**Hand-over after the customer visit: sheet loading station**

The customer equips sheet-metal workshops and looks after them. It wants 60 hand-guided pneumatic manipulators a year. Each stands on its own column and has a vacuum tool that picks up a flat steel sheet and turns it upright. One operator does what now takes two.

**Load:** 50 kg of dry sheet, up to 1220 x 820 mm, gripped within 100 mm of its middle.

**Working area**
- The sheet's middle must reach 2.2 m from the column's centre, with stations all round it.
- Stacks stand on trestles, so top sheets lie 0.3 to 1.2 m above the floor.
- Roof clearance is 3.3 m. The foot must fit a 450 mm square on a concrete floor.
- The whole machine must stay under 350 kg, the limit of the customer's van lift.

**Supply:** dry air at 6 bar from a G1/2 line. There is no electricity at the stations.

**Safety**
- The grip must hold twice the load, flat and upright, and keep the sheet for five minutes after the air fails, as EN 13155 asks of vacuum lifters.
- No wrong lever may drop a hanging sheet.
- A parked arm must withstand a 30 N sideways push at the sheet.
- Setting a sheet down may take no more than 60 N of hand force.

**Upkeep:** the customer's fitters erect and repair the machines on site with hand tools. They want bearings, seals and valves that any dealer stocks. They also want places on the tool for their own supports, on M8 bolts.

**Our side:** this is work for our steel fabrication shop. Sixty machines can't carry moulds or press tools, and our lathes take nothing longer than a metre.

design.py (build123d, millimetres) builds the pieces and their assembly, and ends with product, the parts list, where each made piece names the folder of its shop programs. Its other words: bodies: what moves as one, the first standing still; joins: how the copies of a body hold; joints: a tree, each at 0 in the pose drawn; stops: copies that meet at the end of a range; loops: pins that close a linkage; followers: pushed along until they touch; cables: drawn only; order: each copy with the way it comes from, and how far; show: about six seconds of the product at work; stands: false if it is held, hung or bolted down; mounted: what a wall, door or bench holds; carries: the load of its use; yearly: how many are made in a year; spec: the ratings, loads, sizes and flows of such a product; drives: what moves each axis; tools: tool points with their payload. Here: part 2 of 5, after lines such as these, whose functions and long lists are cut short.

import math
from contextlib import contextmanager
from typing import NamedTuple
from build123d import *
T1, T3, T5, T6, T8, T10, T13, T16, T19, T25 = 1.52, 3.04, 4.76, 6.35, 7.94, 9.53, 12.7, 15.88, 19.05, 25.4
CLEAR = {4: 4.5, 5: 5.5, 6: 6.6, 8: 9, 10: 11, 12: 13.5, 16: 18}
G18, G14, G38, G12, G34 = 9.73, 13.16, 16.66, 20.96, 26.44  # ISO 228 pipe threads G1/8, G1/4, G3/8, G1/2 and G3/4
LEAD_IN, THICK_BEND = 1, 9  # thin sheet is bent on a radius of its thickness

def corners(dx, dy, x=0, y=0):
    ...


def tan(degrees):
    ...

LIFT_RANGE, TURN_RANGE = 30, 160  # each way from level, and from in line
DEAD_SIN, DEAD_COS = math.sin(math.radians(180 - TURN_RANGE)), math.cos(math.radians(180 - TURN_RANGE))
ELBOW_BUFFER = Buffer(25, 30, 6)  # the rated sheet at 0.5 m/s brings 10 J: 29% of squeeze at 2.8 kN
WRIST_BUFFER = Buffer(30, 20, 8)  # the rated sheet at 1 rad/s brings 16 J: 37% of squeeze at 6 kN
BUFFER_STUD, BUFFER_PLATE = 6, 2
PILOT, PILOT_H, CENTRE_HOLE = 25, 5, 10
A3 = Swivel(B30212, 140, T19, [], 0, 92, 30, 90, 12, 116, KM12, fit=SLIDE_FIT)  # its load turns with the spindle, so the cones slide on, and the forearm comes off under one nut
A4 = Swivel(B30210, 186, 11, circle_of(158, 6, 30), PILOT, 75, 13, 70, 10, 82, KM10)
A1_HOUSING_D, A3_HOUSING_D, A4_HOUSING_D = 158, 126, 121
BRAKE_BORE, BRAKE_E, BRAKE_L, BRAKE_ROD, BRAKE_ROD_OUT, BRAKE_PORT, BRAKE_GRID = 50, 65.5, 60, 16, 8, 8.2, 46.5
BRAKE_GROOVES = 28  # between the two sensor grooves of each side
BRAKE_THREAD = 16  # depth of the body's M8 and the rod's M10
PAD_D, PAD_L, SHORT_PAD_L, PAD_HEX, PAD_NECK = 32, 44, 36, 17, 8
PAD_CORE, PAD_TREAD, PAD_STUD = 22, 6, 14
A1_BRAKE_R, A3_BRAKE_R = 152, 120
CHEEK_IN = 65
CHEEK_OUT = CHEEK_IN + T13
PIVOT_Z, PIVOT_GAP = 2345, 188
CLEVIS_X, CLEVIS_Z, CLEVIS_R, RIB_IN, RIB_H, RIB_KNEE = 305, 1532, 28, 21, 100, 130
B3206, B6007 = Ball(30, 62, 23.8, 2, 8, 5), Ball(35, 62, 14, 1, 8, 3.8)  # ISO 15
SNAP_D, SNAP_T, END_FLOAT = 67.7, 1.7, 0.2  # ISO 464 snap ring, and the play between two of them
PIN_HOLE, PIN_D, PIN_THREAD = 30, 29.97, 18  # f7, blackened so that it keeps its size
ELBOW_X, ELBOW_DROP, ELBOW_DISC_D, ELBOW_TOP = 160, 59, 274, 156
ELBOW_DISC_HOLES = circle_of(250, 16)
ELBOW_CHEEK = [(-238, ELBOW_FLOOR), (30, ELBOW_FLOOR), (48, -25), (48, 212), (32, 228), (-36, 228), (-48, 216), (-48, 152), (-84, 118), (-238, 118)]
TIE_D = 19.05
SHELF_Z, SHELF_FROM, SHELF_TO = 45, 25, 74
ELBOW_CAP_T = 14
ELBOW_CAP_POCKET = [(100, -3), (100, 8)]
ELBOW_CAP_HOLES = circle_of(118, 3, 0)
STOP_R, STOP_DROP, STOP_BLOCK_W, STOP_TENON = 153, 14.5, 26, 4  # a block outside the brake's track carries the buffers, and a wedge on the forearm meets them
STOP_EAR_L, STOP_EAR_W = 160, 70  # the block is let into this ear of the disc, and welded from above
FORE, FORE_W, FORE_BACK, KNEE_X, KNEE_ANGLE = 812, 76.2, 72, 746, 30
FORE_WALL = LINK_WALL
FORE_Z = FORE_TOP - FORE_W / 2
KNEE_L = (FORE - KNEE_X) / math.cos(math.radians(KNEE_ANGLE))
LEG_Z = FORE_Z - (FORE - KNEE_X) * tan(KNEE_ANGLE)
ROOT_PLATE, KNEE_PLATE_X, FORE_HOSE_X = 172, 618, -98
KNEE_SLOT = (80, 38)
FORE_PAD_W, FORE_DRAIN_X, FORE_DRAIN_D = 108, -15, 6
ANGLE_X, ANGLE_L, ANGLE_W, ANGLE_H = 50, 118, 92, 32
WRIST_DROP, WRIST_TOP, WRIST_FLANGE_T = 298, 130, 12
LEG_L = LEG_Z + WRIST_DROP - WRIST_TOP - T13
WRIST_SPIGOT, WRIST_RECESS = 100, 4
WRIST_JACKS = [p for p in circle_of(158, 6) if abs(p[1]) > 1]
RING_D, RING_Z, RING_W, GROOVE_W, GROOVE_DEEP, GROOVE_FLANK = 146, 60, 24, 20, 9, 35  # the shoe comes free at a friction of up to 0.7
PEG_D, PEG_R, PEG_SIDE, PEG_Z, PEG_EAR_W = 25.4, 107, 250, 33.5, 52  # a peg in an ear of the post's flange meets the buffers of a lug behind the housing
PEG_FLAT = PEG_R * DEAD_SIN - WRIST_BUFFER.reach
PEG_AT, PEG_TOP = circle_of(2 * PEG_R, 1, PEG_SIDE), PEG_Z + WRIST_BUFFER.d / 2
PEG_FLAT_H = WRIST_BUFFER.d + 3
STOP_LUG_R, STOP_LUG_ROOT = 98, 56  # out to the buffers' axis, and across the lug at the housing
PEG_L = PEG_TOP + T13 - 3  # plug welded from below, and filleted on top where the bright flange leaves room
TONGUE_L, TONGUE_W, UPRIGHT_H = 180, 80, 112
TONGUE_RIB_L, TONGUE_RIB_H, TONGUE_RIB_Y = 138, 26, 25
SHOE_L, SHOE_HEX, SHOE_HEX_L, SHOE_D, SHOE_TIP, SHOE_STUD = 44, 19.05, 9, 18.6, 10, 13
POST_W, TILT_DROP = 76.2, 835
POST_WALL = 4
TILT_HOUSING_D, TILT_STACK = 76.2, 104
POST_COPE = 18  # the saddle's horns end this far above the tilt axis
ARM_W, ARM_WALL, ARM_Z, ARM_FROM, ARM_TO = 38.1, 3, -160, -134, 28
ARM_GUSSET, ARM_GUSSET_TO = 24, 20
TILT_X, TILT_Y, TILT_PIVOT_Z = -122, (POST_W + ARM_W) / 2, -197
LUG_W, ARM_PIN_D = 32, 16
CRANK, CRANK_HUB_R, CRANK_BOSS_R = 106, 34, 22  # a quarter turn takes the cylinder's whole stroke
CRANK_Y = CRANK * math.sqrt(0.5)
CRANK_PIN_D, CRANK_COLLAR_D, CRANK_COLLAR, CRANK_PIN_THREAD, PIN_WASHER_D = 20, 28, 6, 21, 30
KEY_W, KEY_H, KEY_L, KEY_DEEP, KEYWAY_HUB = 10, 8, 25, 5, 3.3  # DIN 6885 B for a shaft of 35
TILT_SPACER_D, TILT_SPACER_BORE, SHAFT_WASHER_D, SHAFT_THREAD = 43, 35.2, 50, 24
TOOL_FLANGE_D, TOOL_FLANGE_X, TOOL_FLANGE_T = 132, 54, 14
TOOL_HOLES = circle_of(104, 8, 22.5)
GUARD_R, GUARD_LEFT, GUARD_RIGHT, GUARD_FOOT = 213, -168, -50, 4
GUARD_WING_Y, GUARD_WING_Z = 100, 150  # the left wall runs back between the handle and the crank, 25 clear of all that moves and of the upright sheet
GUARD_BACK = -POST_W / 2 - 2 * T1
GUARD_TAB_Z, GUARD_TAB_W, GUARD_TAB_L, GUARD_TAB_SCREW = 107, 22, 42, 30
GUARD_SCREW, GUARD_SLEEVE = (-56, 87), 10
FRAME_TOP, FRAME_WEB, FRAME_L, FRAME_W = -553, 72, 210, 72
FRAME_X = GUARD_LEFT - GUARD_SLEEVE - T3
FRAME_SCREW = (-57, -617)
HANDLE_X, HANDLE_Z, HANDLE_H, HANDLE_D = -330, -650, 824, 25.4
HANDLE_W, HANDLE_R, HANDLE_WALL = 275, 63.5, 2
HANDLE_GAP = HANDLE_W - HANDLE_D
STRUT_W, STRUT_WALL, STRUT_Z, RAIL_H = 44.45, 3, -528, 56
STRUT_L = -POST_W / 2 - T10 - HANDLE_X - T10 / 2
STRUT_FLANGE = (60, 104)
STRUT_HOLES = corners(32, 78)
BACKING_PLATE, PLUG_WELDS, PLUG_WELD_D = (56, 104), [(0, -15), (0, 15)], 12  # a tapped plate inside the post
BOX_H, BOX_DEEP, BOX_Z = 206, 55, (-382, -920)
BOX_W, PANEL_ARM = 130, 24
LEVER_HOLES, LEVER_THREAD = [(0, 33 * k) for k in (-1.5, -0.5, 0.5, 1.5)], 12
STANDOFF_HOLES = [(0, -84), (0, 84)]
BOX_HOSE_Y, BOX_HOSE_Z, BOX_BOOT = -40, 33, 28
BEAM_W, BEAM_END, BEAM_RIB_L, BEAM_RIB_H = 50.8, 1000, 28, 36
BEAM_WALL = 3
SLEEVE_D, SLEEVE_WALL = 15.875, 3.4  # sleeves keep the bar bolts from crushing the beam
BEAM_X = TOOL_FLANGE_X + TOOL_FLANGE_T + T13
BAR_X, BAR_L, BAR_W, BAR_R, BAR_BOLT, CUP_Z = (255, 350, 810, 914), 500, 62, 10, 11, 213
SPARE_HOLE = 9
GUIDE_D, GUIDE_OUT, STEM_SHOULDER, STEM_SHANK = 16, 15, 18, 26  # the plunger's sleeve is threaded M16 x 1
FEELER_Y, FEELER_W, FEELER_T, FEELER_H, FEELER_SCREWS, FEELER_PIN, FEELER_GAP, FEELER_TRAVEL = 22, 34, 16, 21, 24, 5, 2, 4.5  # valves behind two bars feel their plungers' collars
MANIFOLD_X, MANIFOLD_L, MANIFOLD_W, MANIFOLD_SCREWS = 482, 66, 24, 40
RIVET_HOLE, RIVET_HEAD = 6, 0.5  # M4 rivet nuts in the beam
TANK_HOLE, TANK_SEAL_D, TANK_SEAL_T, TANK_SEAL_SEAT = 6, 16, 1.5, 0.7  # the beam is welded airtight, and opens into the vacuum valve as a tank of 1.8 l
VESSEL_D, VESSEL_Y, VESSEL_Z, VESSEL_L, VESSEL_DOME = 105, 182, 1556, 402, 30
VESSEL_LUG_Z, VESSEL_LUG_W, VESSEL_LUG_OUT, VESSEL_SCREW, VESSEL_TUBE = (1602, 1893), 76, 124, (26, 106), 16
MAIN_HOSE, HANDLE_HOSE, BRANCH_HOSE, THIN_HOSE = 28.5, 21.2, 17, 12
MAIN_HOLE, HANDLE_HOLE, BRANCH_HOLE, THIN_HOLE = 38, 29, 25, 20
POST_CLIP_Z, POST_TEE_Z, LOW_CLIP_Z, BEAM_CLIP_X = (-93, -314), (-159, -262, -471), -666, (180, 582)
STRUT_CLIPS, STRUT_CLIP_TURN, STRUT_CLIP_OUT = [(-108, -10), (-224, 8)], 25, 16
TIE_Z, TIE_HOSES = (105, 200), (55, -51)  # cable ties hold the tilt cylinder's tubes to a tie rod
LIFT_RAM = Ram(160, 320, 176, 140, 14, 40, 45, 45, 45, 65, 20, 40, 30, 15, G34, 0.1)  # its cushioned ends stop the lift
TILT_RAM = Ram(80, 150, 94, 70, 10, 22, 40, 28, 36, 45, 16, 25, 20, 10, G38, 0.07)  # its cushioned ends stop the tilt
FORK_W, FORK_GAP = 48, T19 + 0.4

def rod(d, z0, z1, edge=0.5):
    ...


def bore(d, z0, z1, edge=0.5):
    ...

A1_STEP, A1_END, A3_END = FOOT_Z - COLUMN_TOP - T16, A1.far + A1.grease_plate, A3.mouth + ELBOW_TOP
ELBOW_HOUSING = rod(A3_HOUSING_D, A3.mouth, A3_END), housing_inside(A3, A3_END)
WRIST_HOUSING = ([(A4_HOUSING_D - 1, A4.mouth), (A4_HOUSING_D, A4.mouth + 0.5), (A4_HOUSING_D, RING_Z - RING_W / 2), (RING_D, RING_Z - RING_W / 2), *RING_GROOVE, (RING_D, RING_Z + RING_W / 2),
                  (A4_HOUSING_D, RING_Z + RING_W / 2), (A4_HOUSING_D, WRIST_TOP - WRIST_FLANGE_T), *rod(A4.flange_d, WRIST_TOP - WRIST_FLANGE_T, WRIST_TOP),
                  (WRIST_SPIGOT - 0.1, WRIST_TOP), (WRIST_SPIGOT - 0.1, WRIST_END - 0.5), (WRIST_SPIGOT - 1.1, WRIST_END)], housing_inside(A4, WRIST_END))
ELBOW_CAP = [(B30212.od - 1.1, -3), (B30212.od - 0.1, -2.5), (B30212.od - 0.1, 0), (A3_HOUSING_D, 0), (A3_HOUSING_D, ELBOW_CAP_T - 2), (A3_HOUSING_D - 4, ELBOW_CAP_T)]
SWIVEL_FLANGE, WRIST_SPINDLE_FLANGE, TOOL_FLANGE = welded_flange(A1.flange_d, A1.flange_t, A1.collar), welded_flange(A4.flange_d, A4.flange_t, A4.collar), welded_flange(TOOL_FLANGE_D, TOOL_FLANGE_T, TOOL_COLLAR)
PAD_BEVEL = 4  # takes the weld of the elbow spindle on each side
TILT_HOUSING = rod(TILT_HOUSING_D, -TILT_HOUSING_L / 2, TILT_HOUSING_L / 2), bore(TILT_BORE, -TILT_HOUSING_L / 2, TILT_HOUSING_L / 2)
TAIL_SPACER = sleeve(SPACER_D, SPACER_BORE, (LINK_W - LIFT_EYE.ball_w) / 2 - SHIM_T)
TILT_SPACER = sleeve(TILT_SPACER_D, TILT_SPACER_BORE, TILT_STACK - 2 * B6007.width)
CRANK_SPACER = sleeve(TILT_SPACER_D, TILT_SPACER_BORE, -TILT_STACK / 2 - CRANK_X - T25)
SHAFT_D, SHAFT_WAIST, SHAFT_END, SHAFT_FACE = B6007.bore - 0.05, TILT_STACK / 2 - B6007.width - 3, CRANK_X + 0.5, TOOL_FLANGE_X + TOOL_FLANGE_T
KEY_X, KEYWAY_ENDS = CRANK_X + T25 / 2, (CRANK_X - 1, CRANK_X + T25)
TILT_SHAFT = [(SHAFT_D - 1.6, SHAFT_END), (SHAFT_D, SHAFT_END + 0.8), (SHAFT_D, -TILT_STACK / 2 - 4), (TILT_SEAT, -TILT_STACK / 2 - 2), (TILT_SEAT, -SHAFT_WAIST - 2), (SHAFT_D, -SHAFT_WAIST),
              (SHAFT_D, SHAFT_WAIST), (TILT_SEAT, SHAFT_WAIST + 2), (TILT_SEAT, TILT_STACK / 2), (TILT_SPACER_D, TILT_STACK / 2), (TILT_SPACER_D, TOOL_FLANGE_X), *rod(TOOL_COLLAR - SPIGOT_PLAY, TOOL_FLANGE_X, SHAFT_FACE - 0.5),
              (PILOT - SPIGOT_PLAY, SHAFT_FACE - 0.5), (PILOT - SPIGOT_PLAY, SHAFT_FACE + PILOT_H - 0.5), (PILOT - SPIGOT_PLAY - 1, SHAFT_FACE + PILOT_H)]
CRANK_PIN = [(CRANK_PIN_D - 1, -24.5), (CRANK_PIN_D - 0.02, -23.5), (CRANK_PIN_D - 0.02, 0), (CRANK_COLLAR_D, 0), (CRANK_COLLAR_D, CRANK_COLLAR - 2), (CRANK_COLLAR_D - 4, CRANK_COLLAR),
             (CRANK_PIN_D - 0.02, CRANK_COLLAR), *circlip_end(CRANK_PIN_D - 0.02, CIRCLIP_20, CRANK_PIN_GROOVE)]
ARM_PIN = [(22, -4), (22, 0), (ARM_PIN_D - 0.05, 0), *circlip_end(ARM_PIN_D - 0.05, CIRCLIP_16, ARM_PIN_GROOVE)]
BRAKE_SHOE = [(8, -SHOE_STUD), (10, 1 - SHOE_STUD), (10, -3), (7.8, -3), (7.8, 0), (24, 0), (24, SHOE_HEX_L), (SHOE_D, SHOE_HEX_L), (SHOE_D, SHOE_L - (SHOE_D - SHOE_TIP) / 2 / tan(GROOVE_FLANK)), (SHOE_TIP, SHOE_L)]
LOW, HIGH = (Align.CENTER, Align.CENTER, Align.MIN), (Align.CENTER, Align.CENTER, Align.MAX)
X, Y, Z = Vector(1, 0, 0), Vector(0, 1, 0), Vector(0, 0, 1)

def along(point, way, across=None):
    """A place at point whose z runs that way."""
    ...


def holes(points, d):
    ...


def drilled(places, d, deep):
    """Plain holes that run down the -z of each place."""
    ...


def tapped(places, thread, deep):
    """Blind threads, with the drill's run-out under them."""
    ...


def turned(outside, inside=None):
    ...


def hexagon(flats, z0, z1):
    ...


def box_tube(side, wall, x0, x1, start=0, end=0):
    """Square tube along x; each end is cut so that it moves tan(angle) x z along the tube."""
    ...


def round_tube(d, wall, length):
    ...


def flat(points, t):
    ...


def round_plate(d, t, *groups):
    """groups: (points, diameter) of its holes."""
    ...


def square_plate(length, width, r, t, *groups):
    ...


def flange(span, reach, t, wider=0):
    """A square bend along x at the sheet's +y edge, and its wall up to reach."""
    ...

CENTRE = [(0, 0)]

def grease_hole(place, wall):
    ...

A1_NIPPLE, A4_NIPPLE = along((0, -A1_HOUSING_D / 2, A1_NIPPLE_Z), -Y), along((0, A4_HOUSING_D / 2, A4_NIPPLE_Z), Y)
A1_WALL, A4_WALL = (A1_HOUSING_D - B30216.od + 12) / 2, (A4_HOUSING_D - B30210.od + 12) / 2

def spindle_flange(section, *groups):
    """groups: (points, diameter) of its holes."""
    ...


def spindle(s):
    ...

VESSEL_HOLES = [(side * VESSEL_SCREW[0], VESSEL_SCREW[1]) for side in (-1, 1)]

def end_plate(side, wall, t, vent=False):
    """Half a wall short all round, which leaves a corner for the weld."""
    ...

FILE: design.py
def make_tail_spacer():
    return turned(*TAIL_SPACER)


# Elbow head
ELBOW_PINS, TIE_AT = [(0, 0), (0, PIVOT_GAP)], (0, PIVOT_GAP / 2)


def make_elbow_cheek():
    with BuildPart() as cheek:
        with BuildSketch():
            Polygon(*ELBOW_CHEEK, align=None)
            holes(ELBOW_PINS, PIN_HOLE)
            holes([TIE_AT], TIE_D)
        extrude(amount=T13)
    return cheek.part


def make_tie_bar():
    with BuildPart() as bar:
        Cylinder(TIE_D / 2, 2 * CHEEK_OUT - 2)
    return bar.part


def make_shelf():
    with BuildPart() as shelf:
        with BuildSketch():
            with Locations((SHELF_FROM, 0)):
                Rectangle(SHELF_TO - SHELF_FROM, 2 * CHEEK_IN, align=(Align.MIN, Align.CENTER))
            Circle(A3_HOUSING_D / 2, mode=Mode.SUBTRACT)
        extrude(amount=T10)
    return shelf.part


ELBOW_CAP_THREAD = 8


def make_elbow_housing():
    with BuildPart() as housing:
        add(turned(*ELBOW_HOUSING))
        tapped([Pos(x, y, A3_END) for x, y in ELBOW_CAP_HOLES], 4, ELBOW_CAP_THREAD)
    return housing.part


def make_elbow_disc():
    with BuildPart() as disc:
        with BuildSketch():
            Circle(ELBOW_DISC_D / 2)
            RectangleRounded(STOP_EAR_L, STOP_EAR_W, 8, align=(Align.MIN, Align.CENTER))
            with Locations((STOP_R, 0)):
                Rectangle(STOP_BLOCK_W, T13 + 0.2, mode=Mode.SUBTRACT)
            holes(CENTRE, A3_HOUSING_D + 0.4)
            holes(ELBOW_DISC_HOLES, 8)
        extrude(amount=T8)
    return disc.part


def make_elbow_cap():
    with BuildPart() as cap:
        add(turned(ELBOW_CAP, [*ELBOW_CAP_POCKET, (0, ELBOW_CAP_POCKET[1][1]), (0, ELBOW_CAP_T)]))
        drilled([Pos(x, y, ELBOW_CAP_T) for x, y in ELBOW_CAP_HOLES], CLEAR[4], ELBOW_CAP_T)
        drilled([Pos(0, 0, ELBOW_CAP_T)], 6, ELBOW_CAP_T)  # for the grease nipple
    return cap.part


def make_elbow_spindle():
    return spindle(A3)


# Forearm
KNEE_MITRE, LEG_MITRE = KNEE_ANGLE / 2, (90 - KNEE_ANGLE) / 2
KNEE_SLOT_X = -KNEE_L / 2 - FORE_W / 4 * (tan(LEG_MITRE) - tan(KNEE_MITRE))


def make_forearm_tube():
    with BuildPart() as tube:
        add(box_tube(FORE_W, FORE_WALL, -KNEE_X, FORE_BACK, start=-KNEE_MITRE))
        drilled([along((FORE_HOSE_X, 0, -FORE_W / 2), -Z)], MAIN_HOLE, FORE_WALL)
        drilled([along((FORE_DRAIN_X, 0, -FORE_W / 2), -Z)], FORE_DRAIN_D, FORE_WALL)
    return tube.part


def make_knee_tube():
    with BuildPart() as tube:
        add(box_tube(FORE_W, FORE_WALL, -KNEE_L, 0, start=-LEG_MITRE, end=KNEE_MITRE))
        with BuildSketch(Plane.XY.offset(FORE_W / 2)):  # the conduit leaves here
            with Locations((KNEE_SLOT_X, 0)):
                SlotOverall(*KNEE_SLOT)
        extrude(amount=-FORE_WALL, mode=Mode.SUBTRACT)
    return tube.part


def make_leg_tube():
    return box_tube(FORE_W, FORE_WALL, -LEG_L, 0, end=LEG_MITRE)


def make_root_plate():
    return square_plate(ROOT_PLATE + FORE_BACK + T3, FORE_W, 0, T3)


def make_knee_plate():
    h, foot = FORE_W / 2, LEG_Z - LEG_L
    first, second = h * tan(KNEE_MITRE), h * tan(LEG_MITRE)
    return flat([(-KNEE_PLATE_X, FORE_Z - h), (-KNEE_PLATE_X, FORE_Z + h), (-KNEE_X - first, FORE_Z + h), (-FORE - h, LEG_Z + second),
                 (-FORE - h, foot), (-FORE + h, foot), (-FORE + h, LEG_Z - second), (-KNEE_X + first, FORE_Z - h)], T3)


def make_forearm_end():
    return end_plate(FORE_W, FORE_WALL, T3)


def make_forearm_pad():
    with BuildPart() as pad:
        with BuildSketch():
            Circle(A3.flange_d / 2)
            Rectangle(A3.flange_d + 2, FORE_PAD_W, mode=Mode.INTERSECT)
        extrude(amount=A3.flange_t)
        add(turned(bore(A3.collar, 0, A3.flange_t, PAD_BEVEL)), mode=Mode.SUBTRACT)
    return pad.part


def make_stop_wedge():
    """Its flanks meet the buffers squarely."""
    flank = [(-r * DEAD_COS - ELBOW_BUFFER.reach * DEAD_SIN, r * DEAD_SIN - ELBOW_BUFFER.reach * DEAD_COS) for r in (STOP_R - STOP_BLOCK_W / 2, STOP_R + STOP_BLOCK_W / 2)]
    return flat([*flank, *[(x, -y) for x, y in flank[::-1]]], T25)


def make_stop_block():
    with BuildPart() as block:
        with BuildSketch():
            with Locations((0, -STOP_BLOCK_W / 2)):
                Rectangle(STOP_BLOCK_W, STOP_BLOCK_W / 2 + STOP_DROP + STOP_TENON, align=(Align.CENTER, Align.MIN))
            holes(CENTRE, ELBOW_BUFFER.thread)
        extrude(amount=T13)
    return block.part


ANGLE_HOLES = corners(BRAKE_GRID, BRAKE_GRID, A3_BRAKE_R)


def make_brake_angle():
    with BuildPart() as angle:
        with Locations((ANGLE_X + ANGLE_L / 2, THICK_BEND + T6 - ANGLE_W / 2)):
            Box(ANGLE_L, ANGLE_W - THICK_BEND - T6, T6, align=(Align.CENTER, Align.MIN, Align.MIN))
            with Locations(Rot(0, 0, 180)):
                add(flange(ANGLE_L, ANGLE_H, T6))
        drilled([Pos(x, y, T6) for x, y in ANGLE_HOLES], CLEAR[8], T6)
    return angle.part


def make_wrist_flange():
    with BuildPart() as plate:
        add(round_plate(A4.flange_d, T13, (A4.holes, CLEAR[10]), (WRIST_JACKS, 8)))
        drilled([Pos(0, 0, T13)], WRIST_SPIGOT, WRIST_RECESS)
    return plate.part


def make_wrist_housing():
    with BuildPart() as housing:
        add(turned(*WRIST_HOUSING))
        drilled([Pos(x, y, WRIST_TOP) for x, y in A4.holes], CLEAR[10], WRIST_FLANGE_T)
        grease_hole(A4_NIPPLE, A4_WALL)
    return housing.part


STOP_LUG_HOLE = (STOP_LUG_R, T13 / 2, T19 / 2)


def make_stop_lug():
    """Lies flat against the wrist housing, under its ring, and narrows to a nose between the buffers."""
    side = [(A4_HOUSING_D / 2 - 10, STOP_LUG_ROOT / 2), (A4_HOUSING_D / 2, STOP_LUG_ROOT / 2), (STOP_LUG_R - WRIST_BUFFER.d / 2 - 1, T13 / 2), (STOP_LUG_R + WRIST_BUFFER.d / 2, T13 / 2)]
    with BuildPart() as lug:
        with BuildSketch():
            Polygon(*[(x, -y) for x, y in side], *side[::-1], align=None)
            Circle(A4_HOUSING_D / 2, mode=Mode.SUBTRACT)
        extrude(amount=T19)
        drilled([along(STOP_LUG_HOLE, Y)], WRIST_BUFFER.thread, T13)
    return lug.part


def make_wrist_spindle():
    return spindle(A4)


def make_wrist_spindle_flange():
    return spindle_flange(WRIST_SPINDLE_FLANGE, (A4.holes, CLEAR[10]))


# Post
def make_post_flange():
    with BuildPart() as plate:
        with BuildSketch():
            Circle(A4.flange_d / 2)
            RectangleRounded(TONGUE_L + T10 + 4, TONGUE_W, 5, align=(Align.MAX, Align.CENTER))
            with Locations(Rot(0, 0, PEG_SIDE) * Pos(PEG_R / 2, 0)):
                SlotCenterToCenter(PEG_R, PEG_EAR_W)
            holes(CENTRE, PILOT)
            holes(A4.holes, CLEAR[10])
            holes(PEG_AT, PEG_D)
        extrude(amount=T13)
    return plate.part


PEG_FLATS = [Rot(0, 0, side * (270 - TURN_RANGE)) * Pos(PEG_FLAT, 0) for side in (1, -1)]


def make_stop_peg():
    """Its x points away from the wrist's axis; its two flats meet the buffers squarely."""
    with BuildPart() as peg:
        Cylinder(PEG_D / 2, PEG_L, align=HIGH)
        with Locations(*PEG_FLATS):
            Box(PEG_D, PEG_D, PEG_FLAT_H, align=(Align.MIN, Align.CENTER, Align.MAX), mode=Mode.SUBTRACT)
    return peg.part


def make_tongue_rib():
    return flat([(0, 0), (-TONGUE_RIB_L, 0), (-TONGUE_RIB_L, -8), (18 - TONGUE_RIB_L, -TONGUE_RIB_H), (0, -TONGUE_RIB_H)], T6)


UPRIGHT_HOLES = corners(BRAKE_GRID, BRAKE_GRID, 0, RING_Z - UPRIGHT_H / 2)


def make_brake_upright():
    return square_plate(TONGUE_W - 12, UPRIGHT_H, 0, T10, (UPRIGHT_HOLES, CLEAR[8]))


def make_brake_shoe():
    with BuildPart() as shoe:
        add(hexagon(SHOE_HEX, -SHOE_STUD, SHOE_L))
        add(turned(BRAKE_SHOE), mode=Mode.INTERSECT)
    return shoe.part


POST_FRONT_HOLES = [(z, 0) for z in (*POST_CLIP_Z, LOW_CLIP_Z)] + [(GUARD_TAB_Z - TILT_DROP, GUARD_RIGHT + GUARD_TAB_SCREW)]
POST_SIDE_HOLES = [(STRUT_Z + z, y, d) for points, d in ((STRUT_HOLES, CLEAR[8]), (PLUG_WELDS, PLUG_WELD_D)) for y, z in points]


def make_post():
    """Lies along x, which is up; its -y face is the front and its +z face takes the strut."""
    with BuildPart() as post:
        add(box_tube(POST_W, POST_WALL, POST_COPE - TILT_DROP, -T13))
        drilled([Pos(-TILT_DROP, 0, POST_W / 2)], TILT_HOUSING_D, POST_W)
        drilled([along((x, -POST_W / 2, -across), -Y) for x, across in POST_FRONT_HOLES], 4, POST_WALL)
        for x, y, d in POST_SIDE_HOLES:
            drilled([Pos(x, y, POST_W / 2)], d, POST_WALL)
    return post.part


def make_backing_plate():
    return square_plate(*BACKING_PLATE, 5, T10, (STRUT_HOLES, 8))


def make_cylinder_arm():
    return box_tube(ARM_W, ARM_WALL, ARM_FROM, ARM_TO)


def make_arm_end():
    return end_plate(ARM_W, ARM_WALL, T3, vent=True)


def make_arm_gusset():
    return flat([(-POST_W / 2 - ARM_GUSSET, 0), (-POST_W / 2, -ARM_GUSSET), (ARM_GUSSET_TO, -ARM_GUSSET), (ARM_GUSSET_TO, 0)], T8)


LUG_REACH = ARM_Z - ARM_W / 2 - TILT_PIVOT_Z


def make_cylinder_lug():
    with BuildPart() as lug:
        with BuildSketch():
            Circle(LUG_W / 2)
            Rectangle(LUG_W, LUG_REACH, align=(Align.CENTER, Align.MIN))
            holes(CENTRE, ARM_PIN_D)
        extrude(amount=T19)
    return lug.part


def make_arm_pin():
    return turned(ARM_PIN)


def make_tilt_housing():
    return turned(*TILT_HOUSING)


def make_tilt_shaft():
    with BuildPart() as shaft:
        add(turned(TILT_SHAFT))
        tapped([along((0, 0, SHAFT_END), -Z)], 12, SHAFT_THREAD)
        with BuildSketch(Plane((B6007.bore / 2 - KEY_DEEP, 0, sum(KEYWAY_ENDS) / 2), x_dir=Z, z_dir=X)):
            SlotCenterToCenter(KEYWAY_ENDS[1] - KEYWAY_ENDS[0], KEY_W)
        extrude(amount=KEY_DEEP, mode=Mode.SUBTRACT)
    return shaft.part


def make_tilt_flange():
    return spindle_flange(TOOL_FLANGE, (TOOL_HOLES, CLEAR[8]))


def make_tilt_spacer():
    return turned(*TILT_SPACER)


def make_crank_spacer():
    return turned(*CRANK_SPACER)


def make_crank():
    lean = math.asin((CRANK_HUB_R - CRANK_BOSS_R) / CRANK)
    (hub_a, boss_a), (hub_b, boss_b) = [[(at + r * math.cos(a), at + r * math.sin(a)) for at, r in ((0, CRANK_HUB_R), (CRANK_Y, CRANK_BOSS_R))] for a in (lean - math.pi / 4, 3 * math.pi / 4 - lean)]
    with BuildPart() as crank:
        with BuildSketch():
            Circle(CRANK_HUB_R)
            Polygon(hub_a, boss_a, boss_b, hub_b, align=None)
            with Locations((CRANK_Y, CRANK_Y)):
                Circle(CRANK_BOSS_R)
            holes(CENTRE, B6007.bore)
            holes([(CRANK_Y, CRANK_Y)], CRANK_PIN_D)
            Rectangle(B6007.bore / 2 + KEYWAY_HUB, KEY_W, align=(Align.MIN, Align.CENTER), mode=Mode.SUBTRACT)
        extrude(amount=T25)
    return crank.part


def make_crank_pin():
    with BuildPart() as pin:
        add(turned(CRANK_PIN))
        tapped([along((0, 0, CRANK_PIN[0][1]), -Z)], 10, CRANK_PIN_THREAD)
    return pin.part


def make_shaft_washer():
    return round_plate(SHAFT_WASHER_D, T10, (CENTRE, CLEAR[12]))


def make_pin_washer():
    return round_plate(PIN_WASHER_D, T6, (CENTRE, CLEAR[10]))


def guard_sector():
    with BuildSketch() as sector:
        Circle(GUARD_R)
        with Locations((GUARD_BACK, GUARD_FOOT)):
            Rectangle(GUARD_R, 2 * GUARD_R, align=(Align.MAX, Align.MIN), mode=Mode.INTERSECT)
    return sector.sketch


def make_guard_left():
    with BuildPart() as side:
        with BuildSketch():
            add(guard_sector())
            Polygon((GUARD_BACK, GUARD_FOOT), (GUARD_WING_Y, GUARD_FOOT), (GUARD_WING_Y, GUARD_WING_Z), (GUARD_BACK, math.sqrt(GUARD_R**2 - GUARD_BACK**2)), align=None)
            holes([GUARD_SCREW], CLEAR[5])
        extrude(amount=T3)
        fillet(side.edges().filter_by(Axis.Z).group_by(Axis.X)[-1], 12)
    return side.part


def make_guard_right():
    with BuildPart() as side:
        extrude(guard_sector(), amount=T1)
        with Locations(Pos(GUARD_BACK, GUARD_TAB_Z) * Rot(0, 0, -90)):
            add(flange(GUARD_TAB_W, GUARD_TAB_L, T1))
        drilled([along((-POST_W / 2, GUARD_TAB_Z, GUARD_TAB_SCREW), X)], CLEAR[4], T1)
    return side.part


GUARD_FROM = math.degrees(math.asin(GUARD_FOOT / GUARD_R))
GUARD_ARC = math.degrees(math.acos(-GUARD_BACK / GUARD_R)) - GUARD_FROM
GUARD_W = GUARD_RIGHT + T1 - GUARD_LEFT


def make_guard_band():
    """Leaves the origin along x and curls up."""
    with BuildPart() as band:
        with BuildSketch(Plane.YZ):
            Rectangle(GUARD_W, T1, align=(Align.MIN, Align.MIN))
        revolve(axis=Axis((0, 0, GUARD_R + T1), -Y), revolution_arc=GUARD_ARC)
    return band.part


FRAME_NOTCH = (T10 + 1, FRAME_TOP - STRUT_Z + STRUT_FLANGE[1] / 2 + 1)


def make_guard_frame():
    edge = FRAME_X + 2 * T3
    with BuildPart() as frame:
        with BuildSketch():
            with Locations((-POST_W / 2, FRAME_TOP)):
                Rectangle(-POST_W / 2 - edge, FRAME_WEB, align=(Align.MAX, Align.MAX))
                Rectangle(*FRAME_NOTCH, align=(Align.MAX, Align.MAX), mode=Mode.SUBTRACT)
            holes([FRAME_SCREW], 4)
        extrude(amount=T3)
        with Locations(Pos(edge, FRAME_TOP - FRAME_WEB / 2) * Rot(0, 0, 90)):
            add(flange(FRAME_WEB, FRAME_W, T3))
        with Locations((FRAME_X, FRAME_TOP, 4 * T3)):
            Box(T3, FRAME_L, FRAME_W - 4 * T3, align=(Align.MIN, Align.MAX, Align.MIN))
        drilled([along((FRAME_X, GUARD_SCREW[1] - TILT_DROP, T3 / 2 - GUARD_SCREW[0]), -X)], CLEAR[5], T3)
    return frame.part


# Handle
STRUT_CLIP_HOLES = [(x - HANDLE_X - T10 / 2, y, STRUT_W / 2) for x, y in STRUT_CLIPS]


def make_strut():
    with BuildPart() as tube:
        add(box_tube(STRUT_W, STRUT_WALL, 0, STRUT_L))
        drilled([Pos(at) for at in STRUT_CLIP_HOLES], 4, STRUT_WALL)
    return tube.part


def make_strut_flange():
    return square_plate(*STRUT_FLANGE, 5, T10, (STRUT_HOLES, CLEAR[8]), (CENTRE, 10))


def make_handle_rail():
    return square_plate(HANDLE_GAP, RAIL_H, 0, T10)


def make_handle_bow():
    w, h = HANDLE_W / 2, HANDLE_H / 2
    with BuildPart() as bow:
        with BuildLine():
            FilletPolyline((-w, 0), (-w, h), (w, h), (w, 0), radius=HANDLE_R)
        with BuildSketch(Plane((-w, 0, 0), z_dir=Y)):
            Circle(HANDLE_D / 2)
            Circle(HANDLE_D / 2 - HANDLE_WALL, mode=Mode.SUBTRACT)
        sweep()
    return bow.part


PANEL_W = BOX_W - 2 * T1 - 0.6
PANEL_GLANDS = [along((BOX_HOSE_Y, side * BOX_H / 2, BOX_HOSE_Z), side * Y) for side in (1, -1)]


def make_control_panel():
    """Its ends are bent up and take the conduits, so that the cover lifts off clear of the tubes."""
    with BuildPart() as panel:
        with BuildSketch():
            Rectangle(PANEL_W, BOX_H - 4 * T3)
            with GridLocations(0, BOX_H - 3 * PANEL_ARM, 1, 2):
                Rectangle(HANDLE_GAP, PANEL_ARM)
            holes(LEVER_HOLES, LEVER_THREAD + 0.4)
            holes(STANDOFF_HOLES, 4)
        extrude(amount=T3)
        with Locations(*[Rot(0, 0, turn) * Pos(0, BOX_H / 2 - 2 * T3) for turn in (0, 180)]):
            add(flange(PANEL_W, T3 + BOX_DEEP - T1, T3))
        drilled(PANEL_GLANDS, HANDLE_HOLE, T3)
    return panel.part


def make_control_cover():
    with BuildPart() as cover:
        add(square_plate(BOX_W - 4 * T1, BOX_H, 0, T1, (STANDOFF_HOLES, CLEAR[4])))
        with Locations(*[Rot(0, 0, turn) * Pos(0, BOX_W / 2 - 2 * T1) for turn in (90, 270)]):
            add(flange(BOX_H, BOX_DEEP + T1, T1))
    return cover.part


# Vacuum tool
BAR_BOLTS = [(x, side * BAR_BOLT) for x in BAR_X for side in (-1, 1)]
MANIFOLD_HOLES = [MANIFOLD_X + side * MANIFOLD_SCREWS / 2 for side in (-1, 1)]
RIVET_X = [*BEAM_CLIP_X, *MANIFOLD_HOLES]


def make_beam():
    with BuildPart() as beam:
        add(box_tube(BEAM_W, BEAM_WALL, BEAM_X, BEAM_END))
        drilled([along((x, -BEAM_W / 2, z), -Y) for x, z in BAR_BOLTS], SLEEVE_D, BEAM_W)
        drilled([along((x, -BEAM_W / 2, 0), -Y) for x in RIVET_X], RIVET_HOLE, BEAM_WALL)
        drilled([along((MANIFOLD_X, -BEAM_W / 2, 0), -Y)], TANK_HOLE, BEAM_WALL)
    return beam.part


def make_crush_sleeve():
    return round_tube(SLEEVE_D, SLEEVE_WALL, BEAM_W)


PILOT_RECESS = PILOT_H + 1


def make_beam_flange():
    with BuildPart() as plate:
        add(round_plate(TOOL_FLANGE_D, T13, (TOOL_HOLES, CLEAR[8])))
        drilled([along((0, 0, 0), -Z)], PILOT, PILOT_RECESS)
    return plate.part


def make_beam_rib():
    return flat([(0, 0), (BEAM_RIB_L, 0), (BEAM_RIB_L, 4), (4, BEAM_RIB_H), (0, BEAM_RIB_H)], T6)


def make_beam_end():
    return end_plate(BEAM_W, BEAM_WALL, T3)


BAR_HOLES, CUP_HOLES = [(0, -BAR_BOLT), (0, BAR_BOLT)], [(0, -CUP_Z), (0, CUP_Z)]


def cross_bar(hole):
    return square_plate(BAR_W, BAR_L, BAR_R, T8, (BAR_HOLES, 8), (CUP_HOLES, hole))


def make_cross_bar():
    return cross_bar(GUIDE_D + 0.5)


def make_bare_bar():
    return cross_bar(SPARE_HOLE)


FEELER_HOLES = [(side * FEELER_SCREWS / 2, 0) for side in (-1, 1)]


def make_feeler_plate():
    with BuildPart() as plate:
        with BuildSketch():
            with Locations((0, FEELER_Y + FEELER_T / 2)):
                RectangleRounded(FEELER_W + 4, FEELER_Y + FEELER_T / 2 + GUIDE_D, 4, align=(Align.CENTER, Align.MAX))
            holes(CENTRE, GUIDE_D + 0.5)
            holes([(x, FEELER_Y) for x, _ in FEELER_HOLES], 4)
        extrude(amount=T5)
    return plate.part


# Bought parts: standard ones in their standards' sizes, valves and cylinders by their outsides
FLATS = {4: 7, 5: 8, 6: 10, 8: 13, 10: 16, 12: 18}
SOCKET_HEAD = {4: (7, 3), 5: (8.5, 4), 6: (10, 5), 8: (13, 6), 10: (16, 8), 12: (18, 10), 16: (24, 14)}
BUTTON_HEAD = {4: (7.6, 2.2, 2.5), 10: (17.5, 5.5, 6)}
HEX_HEAD, NUT_H = {8: 5.3, 12: 7.5}, {5: 4.7, 8: 6.8, 10: 8.4, 12: 10.8}


def shank(m, length):
    return [(m - 1.2, -length), (m, 0.6 - length), (m, 0)]


def make_socket_screw(m, length):
    head, key = SOCKET_HEAD[m]
    with BuildPart() as screw:
        add(turned([*shank(m, length), (head, 0), (head, 0.9 * m), (0.88 * head, m)]))
        add(hexagon(key, 0.45 * m, m), mode=Mode.SUBTRACT)
    return screw.part


def make_anchor_bolt():
    return make_socket_screw(16, T16)  # the 65 mm that lie in the concrete are left off


def make_button_screw(m, length):
    head, height, key = BUTTON_HEAD[m]
    with BuildPart() as screw:
        add(turned([*shank(m, length), (head, 0), (head, 0.18 * height), (0.8 * head, 0.68 * height), (1.3 * key, height)]))
        add(hexagon(key, 0.36 * height, height), mode=Mode.SUBTRACT)
    return screw.part


def make_rivet_nut():
    """Closed at its end. The collar that folds behind the wall is left off."""
    return turned([(RIVET_HOLE - 0.8, -13.5), (RIVET_HOLE, -13.1), (RIVET_HOLE, 0), (6.9, 0), (6.9, RIVET_HEAD)], [(0, -13.5), (0, -12), (4, -12), (4, -4.2), (4.7, -4.2), (4.7, RIVET_HEAD)])


def make_grease_nipple():
    with BuildPart() as nipple:
        add(turned([*shank(6, 5.5), (6, 3), (4.9, 4.4), (4.9, 5.8), (6.5, 6.8), (6.5, 7.9), (3.2, 10.5)]))
        add(hexagon(7, 0, 3))
        drilled([along((0, 0, -5.5), -Z)], 2.5, 8.5)
    return nipple.part

def make_buffer(b):
    return turned([(b.d, 0), (b.d, b.length - 1), (b.d - 2, b.length)], [(b.d - 4, 0), (b.d - 4, BUFFER_PLATE), (0, BUFFER_PLATE), (0, b.length)])


def make_buffer_stud(b):
    return turned([*shank(b.thread, BUFFER_STUD), (b.d - 4, 0), (b.d - 4, BUFFER_PLATE)])


def make_cap_screw():
    with BuildPart() as screw:
        add(turned([(6.4, -20), (8, -19.2), (8, -4.96), (17.92, 0)]))
        add(hexagon(5, -3.5, 0), mode=Mode.SUBTRACT)
    return screw.part


def make_hex_bolt(m, length):
    with BuildPart() as bolt:
        add(turned(shank(m, length)))
        add(hexagon(FLATS[m], 0, HEX_HEAD[m]))
    return bolt.part


def make_nut(thread, flats=None, height=None):
    flats, height = flats or FLATS[thread], height or NUT_H[thread]
    with BuildPart() as nut:
        add(hexagon(flats, 0, height))
        drilled([Pos(0, 0, height)], thread, height)
    return nut.part


def make_taper_cup(b):
    slope = tan(b.angle)
    return turned([(b.od - 3, 0), (b.od, 1.5), (b.od, b.cup)], [(0.08 - 2 * b.apex * slope, 0), (0.08 + 2 * (b.cup - b.apex) * slope, b.cup)])


def make_taper_cone(b):
    """Inner ring, rollers and cage; its back is at z = width."""
    half, long = math.radians(b.angle - b.lean), 0.68 * b.cone
    low, high = b.width - 0.87 * b.cone, b.width - 0.19 * b.cone
    d_low, d_high = (2 * (z - b.apex) * tan(2 * b.lean - b.angle) + 0.1 for z in (low, high))
    cage, flare, middle = (b.bore + b.od) / 4 + 0.2 * b.roller, 0.41 * b.cone * tan(b.lean), (low + high) / 2
    reach = (middle - b.apex) / math.cos(math.radians(b.lean))
    with BuildPart() as ring:
        with Locations((0, 0, middle)):
            Cone(cage - flare, cage + flare, 0.82 * b.cone)
            Cone(cage - flare - 0.12 * b.roller, cage + flare - 0.12 * b.roller, 0.82 * b.cone, mode=Mode.SUBTRACT)
        with Locations(*[Rot(0, 0, 360 * k / b.rollers) * Pos(0, 0, b.apex) * Rot(0, b.lean, 0) * Pos(0, 0, reach) for k in range(b.rollers)]):
            Cone((reach - long / 2) * math.tan(half), (reach + long / 2) * math.tan(half), long)
        add(turned([(d_low + 0.24 * b.roller, b.width - b.cone), (d_low + 0.24 * b.roller, low), (d_low, low), (d_high, high), (d_high + 0.7 * b.roller, high), (d_high + 0.7 * b.roller, b.width)],
                   [(b.bore, b.width - b.cone), (b.bore, b.width - 1.5), (b.bore + 3, b.width)]))
    return ring.part


def make_shaft_seal(s):
    r, h, w = s.seal_d / 2, (s.bearing.od - s.seal_d) / 2, s.seal_w
    ring = [(0.93, 0), (1, 0.1), (1, 0.9), (0.93, 1), (0.76, 1), (0.72, 0.95), (0.72, 0.28)]
    lip = [(0.3, 0.28), (0.25, 0.42), (0.3, 0.56), (0.3, 0.95), (0.23, 0.95), (0, 0.72), (0.205, 0.28), (0.22, 0)]
    with BuildPart() as seal:
        with BuildSketch(Plane.XZ):
            Polygon(*[(r + a * h, b * w) for a, b in ring], *[(r + a * w, b * w) for a, b in lip], align=None)
        revolve(axis=Axis.Z)
    return seal.part


def make_tab_washer(s):
    """One tooth is bent into a notch once the nut is set; it is drawn bent from the start."""
    n, r = s.nut, s.bearing.bore / 2
    tooth = n.d / 2 - n.notch_deep + 0.2
    with BuildPart() as washer:
        with BuildSketch():
            Circle(r + 6)
            with Locations(*[Rot(0, 0, 360 * k / n.teeth) for k in range(1, n.teeth)]):
                Rectangle(n.washer_d / 2, n.notch_w - 1, align=(Align.MIN, Align.CENTER))
            Rectangle(tooth, n.notch_w - 1, align=(Align.MIN, Align.CENTER))
            Circle(r + 0.1, mode=Mode.SUBTRACT)
            with Locations((r - n.tab_deep, 0)):
                Rectangle(n.tab_deep + 1, n.tab_w, align=(Align.MIN, Align.CENTER))
        extrude(amount=n.washer_t)
        with Locations((tooth, 0, 0)):
            Box(n.washer_t, n.notch_w - 1, n.washer_t + 5, align=(Align.MIN, Align.CENTER, Align.MIN))
    return washer.part


def make_slotted_nut(s):
    n = s.nut
    with BuildPart() as nut:
        add(turned([(n.d - 10, 0), (n.d, 3), (n.d, n.h)], [(s.bearing.bore, 0), (s.bearing.bore, n.h)]))
        with PolarLocations(n.d / 2, 4):
            Box(2 * n.notch_deep, n.notch_w, n.h, align=LOW, mode=Mode.SUBTRACT)
    return nut.part


def ball_rows(b):
    return [(0, 0, b.width / 2 + (k - (b.rows - 1) / 2) * (b.ball + 2.4)) for k in range(b.rows)]


def make_ball_inner(b):
    """Inner ring and balls."""
    land = b.bore + 0.32 * (b.od - b.bore)
    with BuildPart() as ring:
        add(turned([(land, 0), (land, b.width)], bore(b.bore, 0, b.width, 0.8)))
        with Locations(*ball_rows(b)), PolarLocations((b.bore + b.od) / 4, 9):
            Sphere(b.ball / 2, rotation=(0, 90, 0))
    return ring.part


def make_ball_outer(b):
    """Outer ring with both seals, and the snap ring near its top."""
    land, lip, snap = b.od - 0.32 * (b.od - b.bore), b.bore + 0.32 * (b.od - b.bore) + 0.1, b.width - b.proud
    seal, outside = [(land, 0), (land, 0.6), (lip, 0.6), (lip, 1.8), (land, 1.8)], rod(b.od, 0, b.width, 0.8)
    with BuildPart() as ring:
        add(turned([*outside[:2], (b.od, snap), (SNAP_D, snap), (SNAP_D, snap + SNAP_T), (b.od, snap + SNAP_T), *outside[2:]], seal + [(x, b.width - z) for x, z in seal[::-1]]))
        with Locations(*ball_rows(b)):
            Torus((b.bore + b.od) / 4, b.ball / 2 + 0.02, mode=Mode.SUBTRACT)
    return ring.part


def make_circlip(clip):
    groove, _, t = clip
    with BuildPart() as ring:
        with BuildSketch():
            with Locations((0, 0.5)):
                Circle(groove / 2 + 2.2)
            with Locations((0, -groove / 2 - 1)):
                RectangleRounded(10, 5.5, 1)
            Circle(groove / 2, mode=Mode.SUBTRACT)
            Rectangle(2.6, groove, align=(Align.CENTER, Align.MAX), mode=Mode.SUBTRACT)
        extrude(amount=t)
    return ring.part


def make_key():
    return square_plate(KEY_L, KEY_W, 0, KEY_H)


def make_ring(d, inside, length):
    return turned([(d, 0), (d, length)], [(inside, 0), (inside, length)])


def make_pad_core(length):
    with BuildPart() as core:
        add(turned([*shank(10, PAD_STUD), (PAD_HEX - 1, 0), (PAD_HEX - 1, PAD_NECK), (PAD_CORE, PAD_NECK), (PAD_CORE, length - PAD_TREAD)]))
        add(hexagon(PAD_HEX, 0, PAD_NECK))
    return core.part


def make_brake_pad(length):
    return turned([(PAD_D, PAD_NECK), (PAD_D, length - 1), (PAD_D - 2, length)], [(PAD_CORE, PAD_NECK), (PAD_CORE, length - PAD_TREAD), (0, length - PAD_TREAD), (0, length)])


def ram_ports(r):
    """Rear and front port, on the -y face."""
    return [along((0, -r.side / 2, z), -Y, Z) for z in (r.foot + r.rear / 2, r.top - r.front / 2)]


def make_ram_caps(r):
    """Both end caps with the four tie rods."""
    with BuildPart() as caps:
        for z, height in ((r.foot, r.rear), (r.top - r.front, r.front)):
            with BuildSketch(Plane.XY.offset(z)):
                RectangleRounded(r.side, r.side, (r.side - r.grid) / 2)
            extrude(amount=height)
        with Locations((0, 0, r.foot - 2)), GridLocations(r.grid, r.grid, 2, 2):
            Cylinder(r.tie / 2, r.top - r.foot + 4, align=LOW)
        with Locations((0, 0, r.top)):
            Cylinder(r.boss_d / 2, r.boss_l, align=LOW)
        drilled([Pos(0, 0, r.top + r.boss_l)], r.rod + 0.1, r.boss_l + r.front)
        drilled(ram_ports(r), r.port, 13)
        for port, way in zip(ram_ports(r), (-1, 1)):
            drilled([port], 8, r.side / 2 - r.bore / 3 + 4)
            drilled([along((0, -r.bore / 3, port.position.Z), way * Z)], 8, r.rear)
    return caps.part


def make_lift_caps():
    with BuildPart() as caps:
        add(make_ram_caps(LIFT_RAM))
        with BuildSketch(Plane.XZ):  # rear eye, cast on the cap
            Circle(CLEVIS_R)
            Rectangle(2 * CLEVIS_R, LIFT_RAM.foot, align=(Align.CENTER, Align.MIN))
            holes(CENTRE, PIN_HOLE + 0.04)
        extrude(amount=RIB_IN - 0.5, both=True)
    return caps.part


def make_tilt_caps():
    with BuildPart() as caps:
        add(make_ram_caps(TILT_RAM))
        with BuildSketch(Plane.YZ):  # rear fork, cast on the cap
            Circle(14)
            Rectangle(28, TILT_RAM.foot, align=(Align.CENTER, Align.MIN))
            holes(CENTRE, ARM_PIN_D)
        extrude(amount=FORK_W / 2, both=True)
        with Locations((0, 0, TILT_RAM.foot)):
            Box(FORK_GAP, 30, 2 * TILT_RAM.foot, align=HIGH, mode=Mode.SUBTRACT)
    return caps.part


def make_ram_barrel(r):
    z0, z1 = r.foot + r.rear, r.top - r.front
    return turned([(r.bore + 7, z0), (r.bore + 7, z1)], [(r.bore, z0), (r.bore, z1)])


def rod_shoulder(r, eye, shut):
    return shut - eye.length - r.nut


def make_ram_rod(r, eye, shut):
    """Piston and rod, where the mechanism draws them furthest in."""
    z, shoulder = r.foot + r.rear + r.spare, rod_shoulder(r, eye, shut)
    tip = shoulder + r.nut + 1.3 * r.thread
    return turned([(r.bore - 0.1, z), (r.bore - 0.1, z + r.piston), (r.rod, z + r.piston), (r.rod, shoulder), (r.thread, shoulder), (r.thread, tip - 1), (r.thread - 2, tip)])


def make_rod_end(e):
    with BuildPart() as end:
        with Locations(Rot(90, 0, 0)):
            Cylinder(e.eye / 2, e.eye_w)
        fillet(end.edges().filter_by(GeomType.CIRCLE), 0.15 * e.eye_w)
        with Locations((0, 0, -e.length)):
            Cylinder(e.neck / 2, e.length - e.ball / 2 - 1, align=LOW)
            add(hexagon(e.flats, 0, e.bore / 2))
            Cylinder(e.bore / 2, e.thread_l, align=LOW, mode=Mode.SUBTRACT)
        Sphere(e.ball / 2 + 0.03, rotation=(90, 0, 0), mode=Mode.SUBTRACT)
    return end.part


def make_rod_ball(e):
    with BuildPart() as ball:
        Sphere(e.ball / 2)
        Box(e.ball, e.ball, e.ball_w, mode=Mode.INTERSECT)
        Cylinder(e.bore / 2, e.ball_w, mode=Mode.SUBTRACT)
    return ball.part


BRAKE_PORTS = [along((0, -BRAKE_E / 2, z), -Y, X) for z in (BRAKE_PORT, BRAKE_L - BRAKE_PORT)]  # through the second, the spring's side breathes into the conduit


def make_brake_body():
    with BuildPart() as body:
        with BuildSketch():
            RectangleRounded(BRAKE_E, BRAKE_E, 6.5)
            with PolarLocations(BRAKE_E / 2 - 1, 4), GridLocations(0, BRAKE_GROOVES, 1, 2):
                Rectangle(3, 5.2, mode=Mode.SUBTRACT)
            holes(corners(BRAKE_GRID, BRAKE_GRID), 6.8)
        extrude(amount=BRAKE_L)
        drilled([along((x, y, 0), -Z) for x, y in corners(BRAKE_GRID, BRAKE_GRID)], 8, BRAKE_THREAD)
        drilled(BRAKE_PORTS, G18, 7.5)
        drilled([Pos(0, 0, BRAKE_L)], BRAKE_ROD + 0.2, BRAKE_L - 16)
    return body.part


def make_brake_rod():
    top = BRAKE_L + BRAKE_ROD_OUT
    return turned([(BRAKE_ROD, 16.5), (BRAKE_ROD, top)], [(0, 16.5), (0, top - BRAKE_THREAD), (10, top - BRAKE_THREAD), (10, top)])


ELBOW_SIZES = {G18: (13, 6, 13, 20), G14: (16, 7, 15.5, 24)}  # hexagon, thread length, height and reach of the tube


def make_push_in_elbow(thread, tube, female=False):
    """Seats on z = 0; the tube comes in from +x."""
    flats, thread_l, height, reach = ELBOW_SIZES[thread]
    with BuildPart() as elbow:
        add(hexagon(flats + 2 * female, 0, 9 if female else 5.5))
        Cylinder(tube / 2 + 3, height, align=LOW)
        with Locations(along((-tube / 2 - 3.5, 0, height), X)):
            Cylinder(tube / 2 + 3.5, reach + tube / 2 + 3.5, align=LOW)
        if female:
            drilled([along((0, 0, 0), -Z)], thread, thread_l + 1)
        else:
            add(turned(shank(thread, thread_l)))
        drilled([Pos(0, 0, height)], tube - 2.5, height + thread_l)
        drilled([along((reach, 0, height), X)], tube + 0.2, reach + 1)
    return elbow.part


def make_push_in_fitting():
    with BuildPart() as fitting:
        add(turned([*shank(G12, 10), (18, 0), (18, 20)], [(8, -10), (8, 3), (10.2, 3), (10.2, 20)]))
        add(make_nut(18, 24, 8))
    return fitting.part


SOCKET_H = 12


def socket(place, tube):
    """A push-in socket that stands on a valve."""
    with Locations(place):
        Cylinder(tube / 2 + 2.5, SOCKET_H, align=LOW)
        Cylinder(tube / 2 + 0.1, SOCKET_H, align=LOW, mode=Mode.SUBTRACT)


def plug_stem(tube):
    """The section of a stem that is pushed home in such a socket."""
    return [(tube - 0.6, 2), (tube + 0.2, 2.4), (tube + 0.2, SOCKET_H)]


Y_LEGS = [Pos(side * 5.5, 0, SOCKET_H + 6) for side in (-1, 1)]


def make_push_in_y(tube, branch):
    with BuildPart() as fork:
        add(turned(plug_stem(tube)))
        with BuildSketch(Plane.XY.offset(SOCKET_H)):
            SlotCenterToCenter(11, tube + 6)
        extrude(amount=6)
        for place, size in zip(Y_LEGS, (tube, branch)):
            socket(place, size)
    return fork.part


def make_plug_in(d, length):
    """A silencer or a whistle on a 4 mm stem."""
    return turned([*plug_stem(4), (d, SOCKET_H), (d, SOCKET_H + length - 1), (d - 2, SOCKET_H + length)])


def make_port_valve(length, tube):
    """A check valve, a sealed regulator or a push-in fitting: G1/4 below, a socket on top."""
    with BuildPart() as valve:
        add(turned(shank(G14, 7)))
        add(hexagon(17, 0, length))
        socket(Pos(0, 0, length), tube)
    return valve.part


TILT_LINE, TILT_PILOT = along((11, 0, 8), X, Y), along((11, 0, 20), X, Y)


def make_tilt_elbow():
    """The throttle's screw faces out."""
    with BuildPart() as elbow:
        add(turned([*shank(G38, 8), (22, 0), (22, 26), (13, 27), (13, 32)]))
        with Locations((0, 0, 3)):
            Box(11, 10, 22, align=(Align.MIN, Align.CENTER, Align.MIN))
        with Locations((0, 0, 32)):
            Box(14, 1.6, 2, align=HIGH, mode=Mode.SUBTRACT)
        socket(TILT_LINE, 4)
        socket(TILT_PILOT, 4)
        drilled([along((0, 0, -8), -Z)], 8, 16)
    return elbow.part


def make_cable_tie():
    """Round a tie rod and the tubes beside it."""
    ends = Line((TILT_RAM.grid / 2, -TILT_RAM.grid / 2), TIE_HOSES)
    with BuildPart() as tie:
        with BuildSketch():
            SlotCenterPoint(ends @ 0.5, ends @ 1, TILT_RAM.tie + 1.6)
            SlotCenterPoint(ends @ 0.5, ends @ 1, TILT_RAM.tie, mode=Mode.SUBTRACT)
        extrude(amount=3.6)
    return tie.part


def make_union_rotor():
    with BuildPart() as rotor:
        add(turned([*shank(G12, 12), (18, 0), (18, 40)], [(10.2, -12), (10.2, 40)]))
        add(make_nut(18, 27, 10))
    return rotor.part


def make_union_body():
    return turned([(42, 10.5), (42, 48), (18, 52), (18, 66)], [(18.1, 10.5), (18.1, 40.1), (10.2, 40.1), (10.2, 66)])


INLET_PLUG = along((0, 0, 22), Y, X)


def make_inlet_valve():
    with BuildPart() as valve:
        add(turned(shank(G12, 12)))
        add(hexagon(27, 0, 44))
        drilled([Pos(0, 0, 44)], 10, 56)
        drilled([Pos(0, 0, 44)], G12, 12)  # G1/2 for the shop's air
        drilled([INLET_PLUG * Pos(0, 0, 14)], 17.04, 23)
    return valve.part


def make_inlet_lever():
    """The plug with its lever, which lies along the pipe when it is open."""
    with BuildPart() as plug:
        add(turned([(17, -8.98), (17, 13.5), (10, 13.5), (10, 22)]))
        with Locations((0, -14, 22)):
            Box(14, 44, 4, align=LOW)
        drilled([along((0, 9, 0), Y)], 10, 18)
    return plug.part


ADAPTOR_H, FUSE_H = 10, 44
BLOCKING_PORT, BLOCKING_PILOT = along((11, 0, 14), X), along((11, 0, 30), X)


def make_port_adaptor():
    with BuildPart() as adaptor:
        add(turned(shank(G34, 12)))
        add(hexagon(32, 0, ADAPTOR_H))
        drilled([Pos(0, 0, ADAPTOR_H)], G38, 10)
        drilled([Pos(0, 0, ADAPTOR_H)], 10, ADAPTOR_H + 12)
    return adaptor.part


def make_air_fuse():
    with BuildPart() as fuse:
        add(turned(shank(G38, 8)))
        add(hexagon(24, 0, FUSE_H))
        drilled([Pos(0, 0, FUSE_H)], G38, 10)
        drilled([Pos(0, 0, FUSE_H)], 10, FUSE_H + 8)
    return fuse.part


def make_blocking_valve():
    with BuildPart() as valve:
        add(turned(shank(G38, 8)))
        add(square_plate(22, 22, 2, 37))
        socket(BLOCKING_PORT, THIN_HOSE)
        socket(BLOCKING_PILOT, 4)
        drilled([along((0, 0, -8), -Z)], 10, 27)
        drilled([BLOCKING_PORT], 9, 11)
    return valve.part


def make_breather_nipple():
    return turned([*shank(G34, 12), (30, 0), (30, 28)], [(12, -12), (12, 28)])


def make_breather():
    with BuildPart() as breather:
        with Locations((-8, 0, 28)):
            Box(34, 30, 76, align=LOW)
        with Locations(along((-25, 0, 82), -X)):
            Cylinder(10, 20, align=LOW)
        drilled([along((0, 0, 28), -Z)], 12, 60)
        drilled([along((-45, 0, 82), -X)], 10, 45)
    return breather.part


def make_vessel():
    r = VESSEL_D / 2
    with BuildPart() as vessel:
        for wall, mode in ((0, Mode.ADD), (2, Mode.SUBTRACT)):
            with BuildSketch(Plane.XZ):
                with Locations((0, VESSEL_DOME), (0, VESSEL_L - VESSEL_DOME)):
                    Ellipse(r - wall, VESSEL_DOME - wall)
                with Locations((0, VESSEL_L / 2)):
                    Rectangle(2 * (r - wall), VESSEL_L - 2 * VESSEL_DOME)
                split(bisect_by=Plane.YZ)
            revolve(axis=Axis.Z, mode=mode)
        with Locations((0, 0, -4), (0, 0, VESSEL_L + 4)):
            Cylinder(15, 16)
        drilled([Pos(0, 0, VESSEL_L + 12)], G12, 20)
        drilled([along((0, 0, -12), -Z)], G14, 20)
        for z in VESSEL_LUG_Z:  # feet
            with BuildSketch(Plane.XY.offset(z + T6 - VESSEL_Z)):
                with Locations(*[(x, y - VESSEL_Y - 11) for x, y in VESSEL_HOLES]):
                    Rectangle(22, 60, align=(Align.CENTER, Align.MIN))
                Circle(r - 1, mode=Mode.SUBTRACT)
                holes([(x, y - VESSEL_Y) for x, y in VESSEL_HOLES], CLEAR[6])
            extrude(amount=4)
    return vessel.part


def make_drain_cock():
    with BuildPart() as cock:
        add(turned([*shank(G14, 8), (12, 0), (12, 24)], [(4, -8), (4, 24)]))
        add(make_nut(12, 17, 12))
    return cock.part


def make_tank_plug():
    with BuildPart() as plug:
        add(turned([*shank(G12, 10), (26, 0), (26, 5)]))
        add(hexagon(10, -5, 5), mode=Mode.SUBTRACT)
    return plug.part
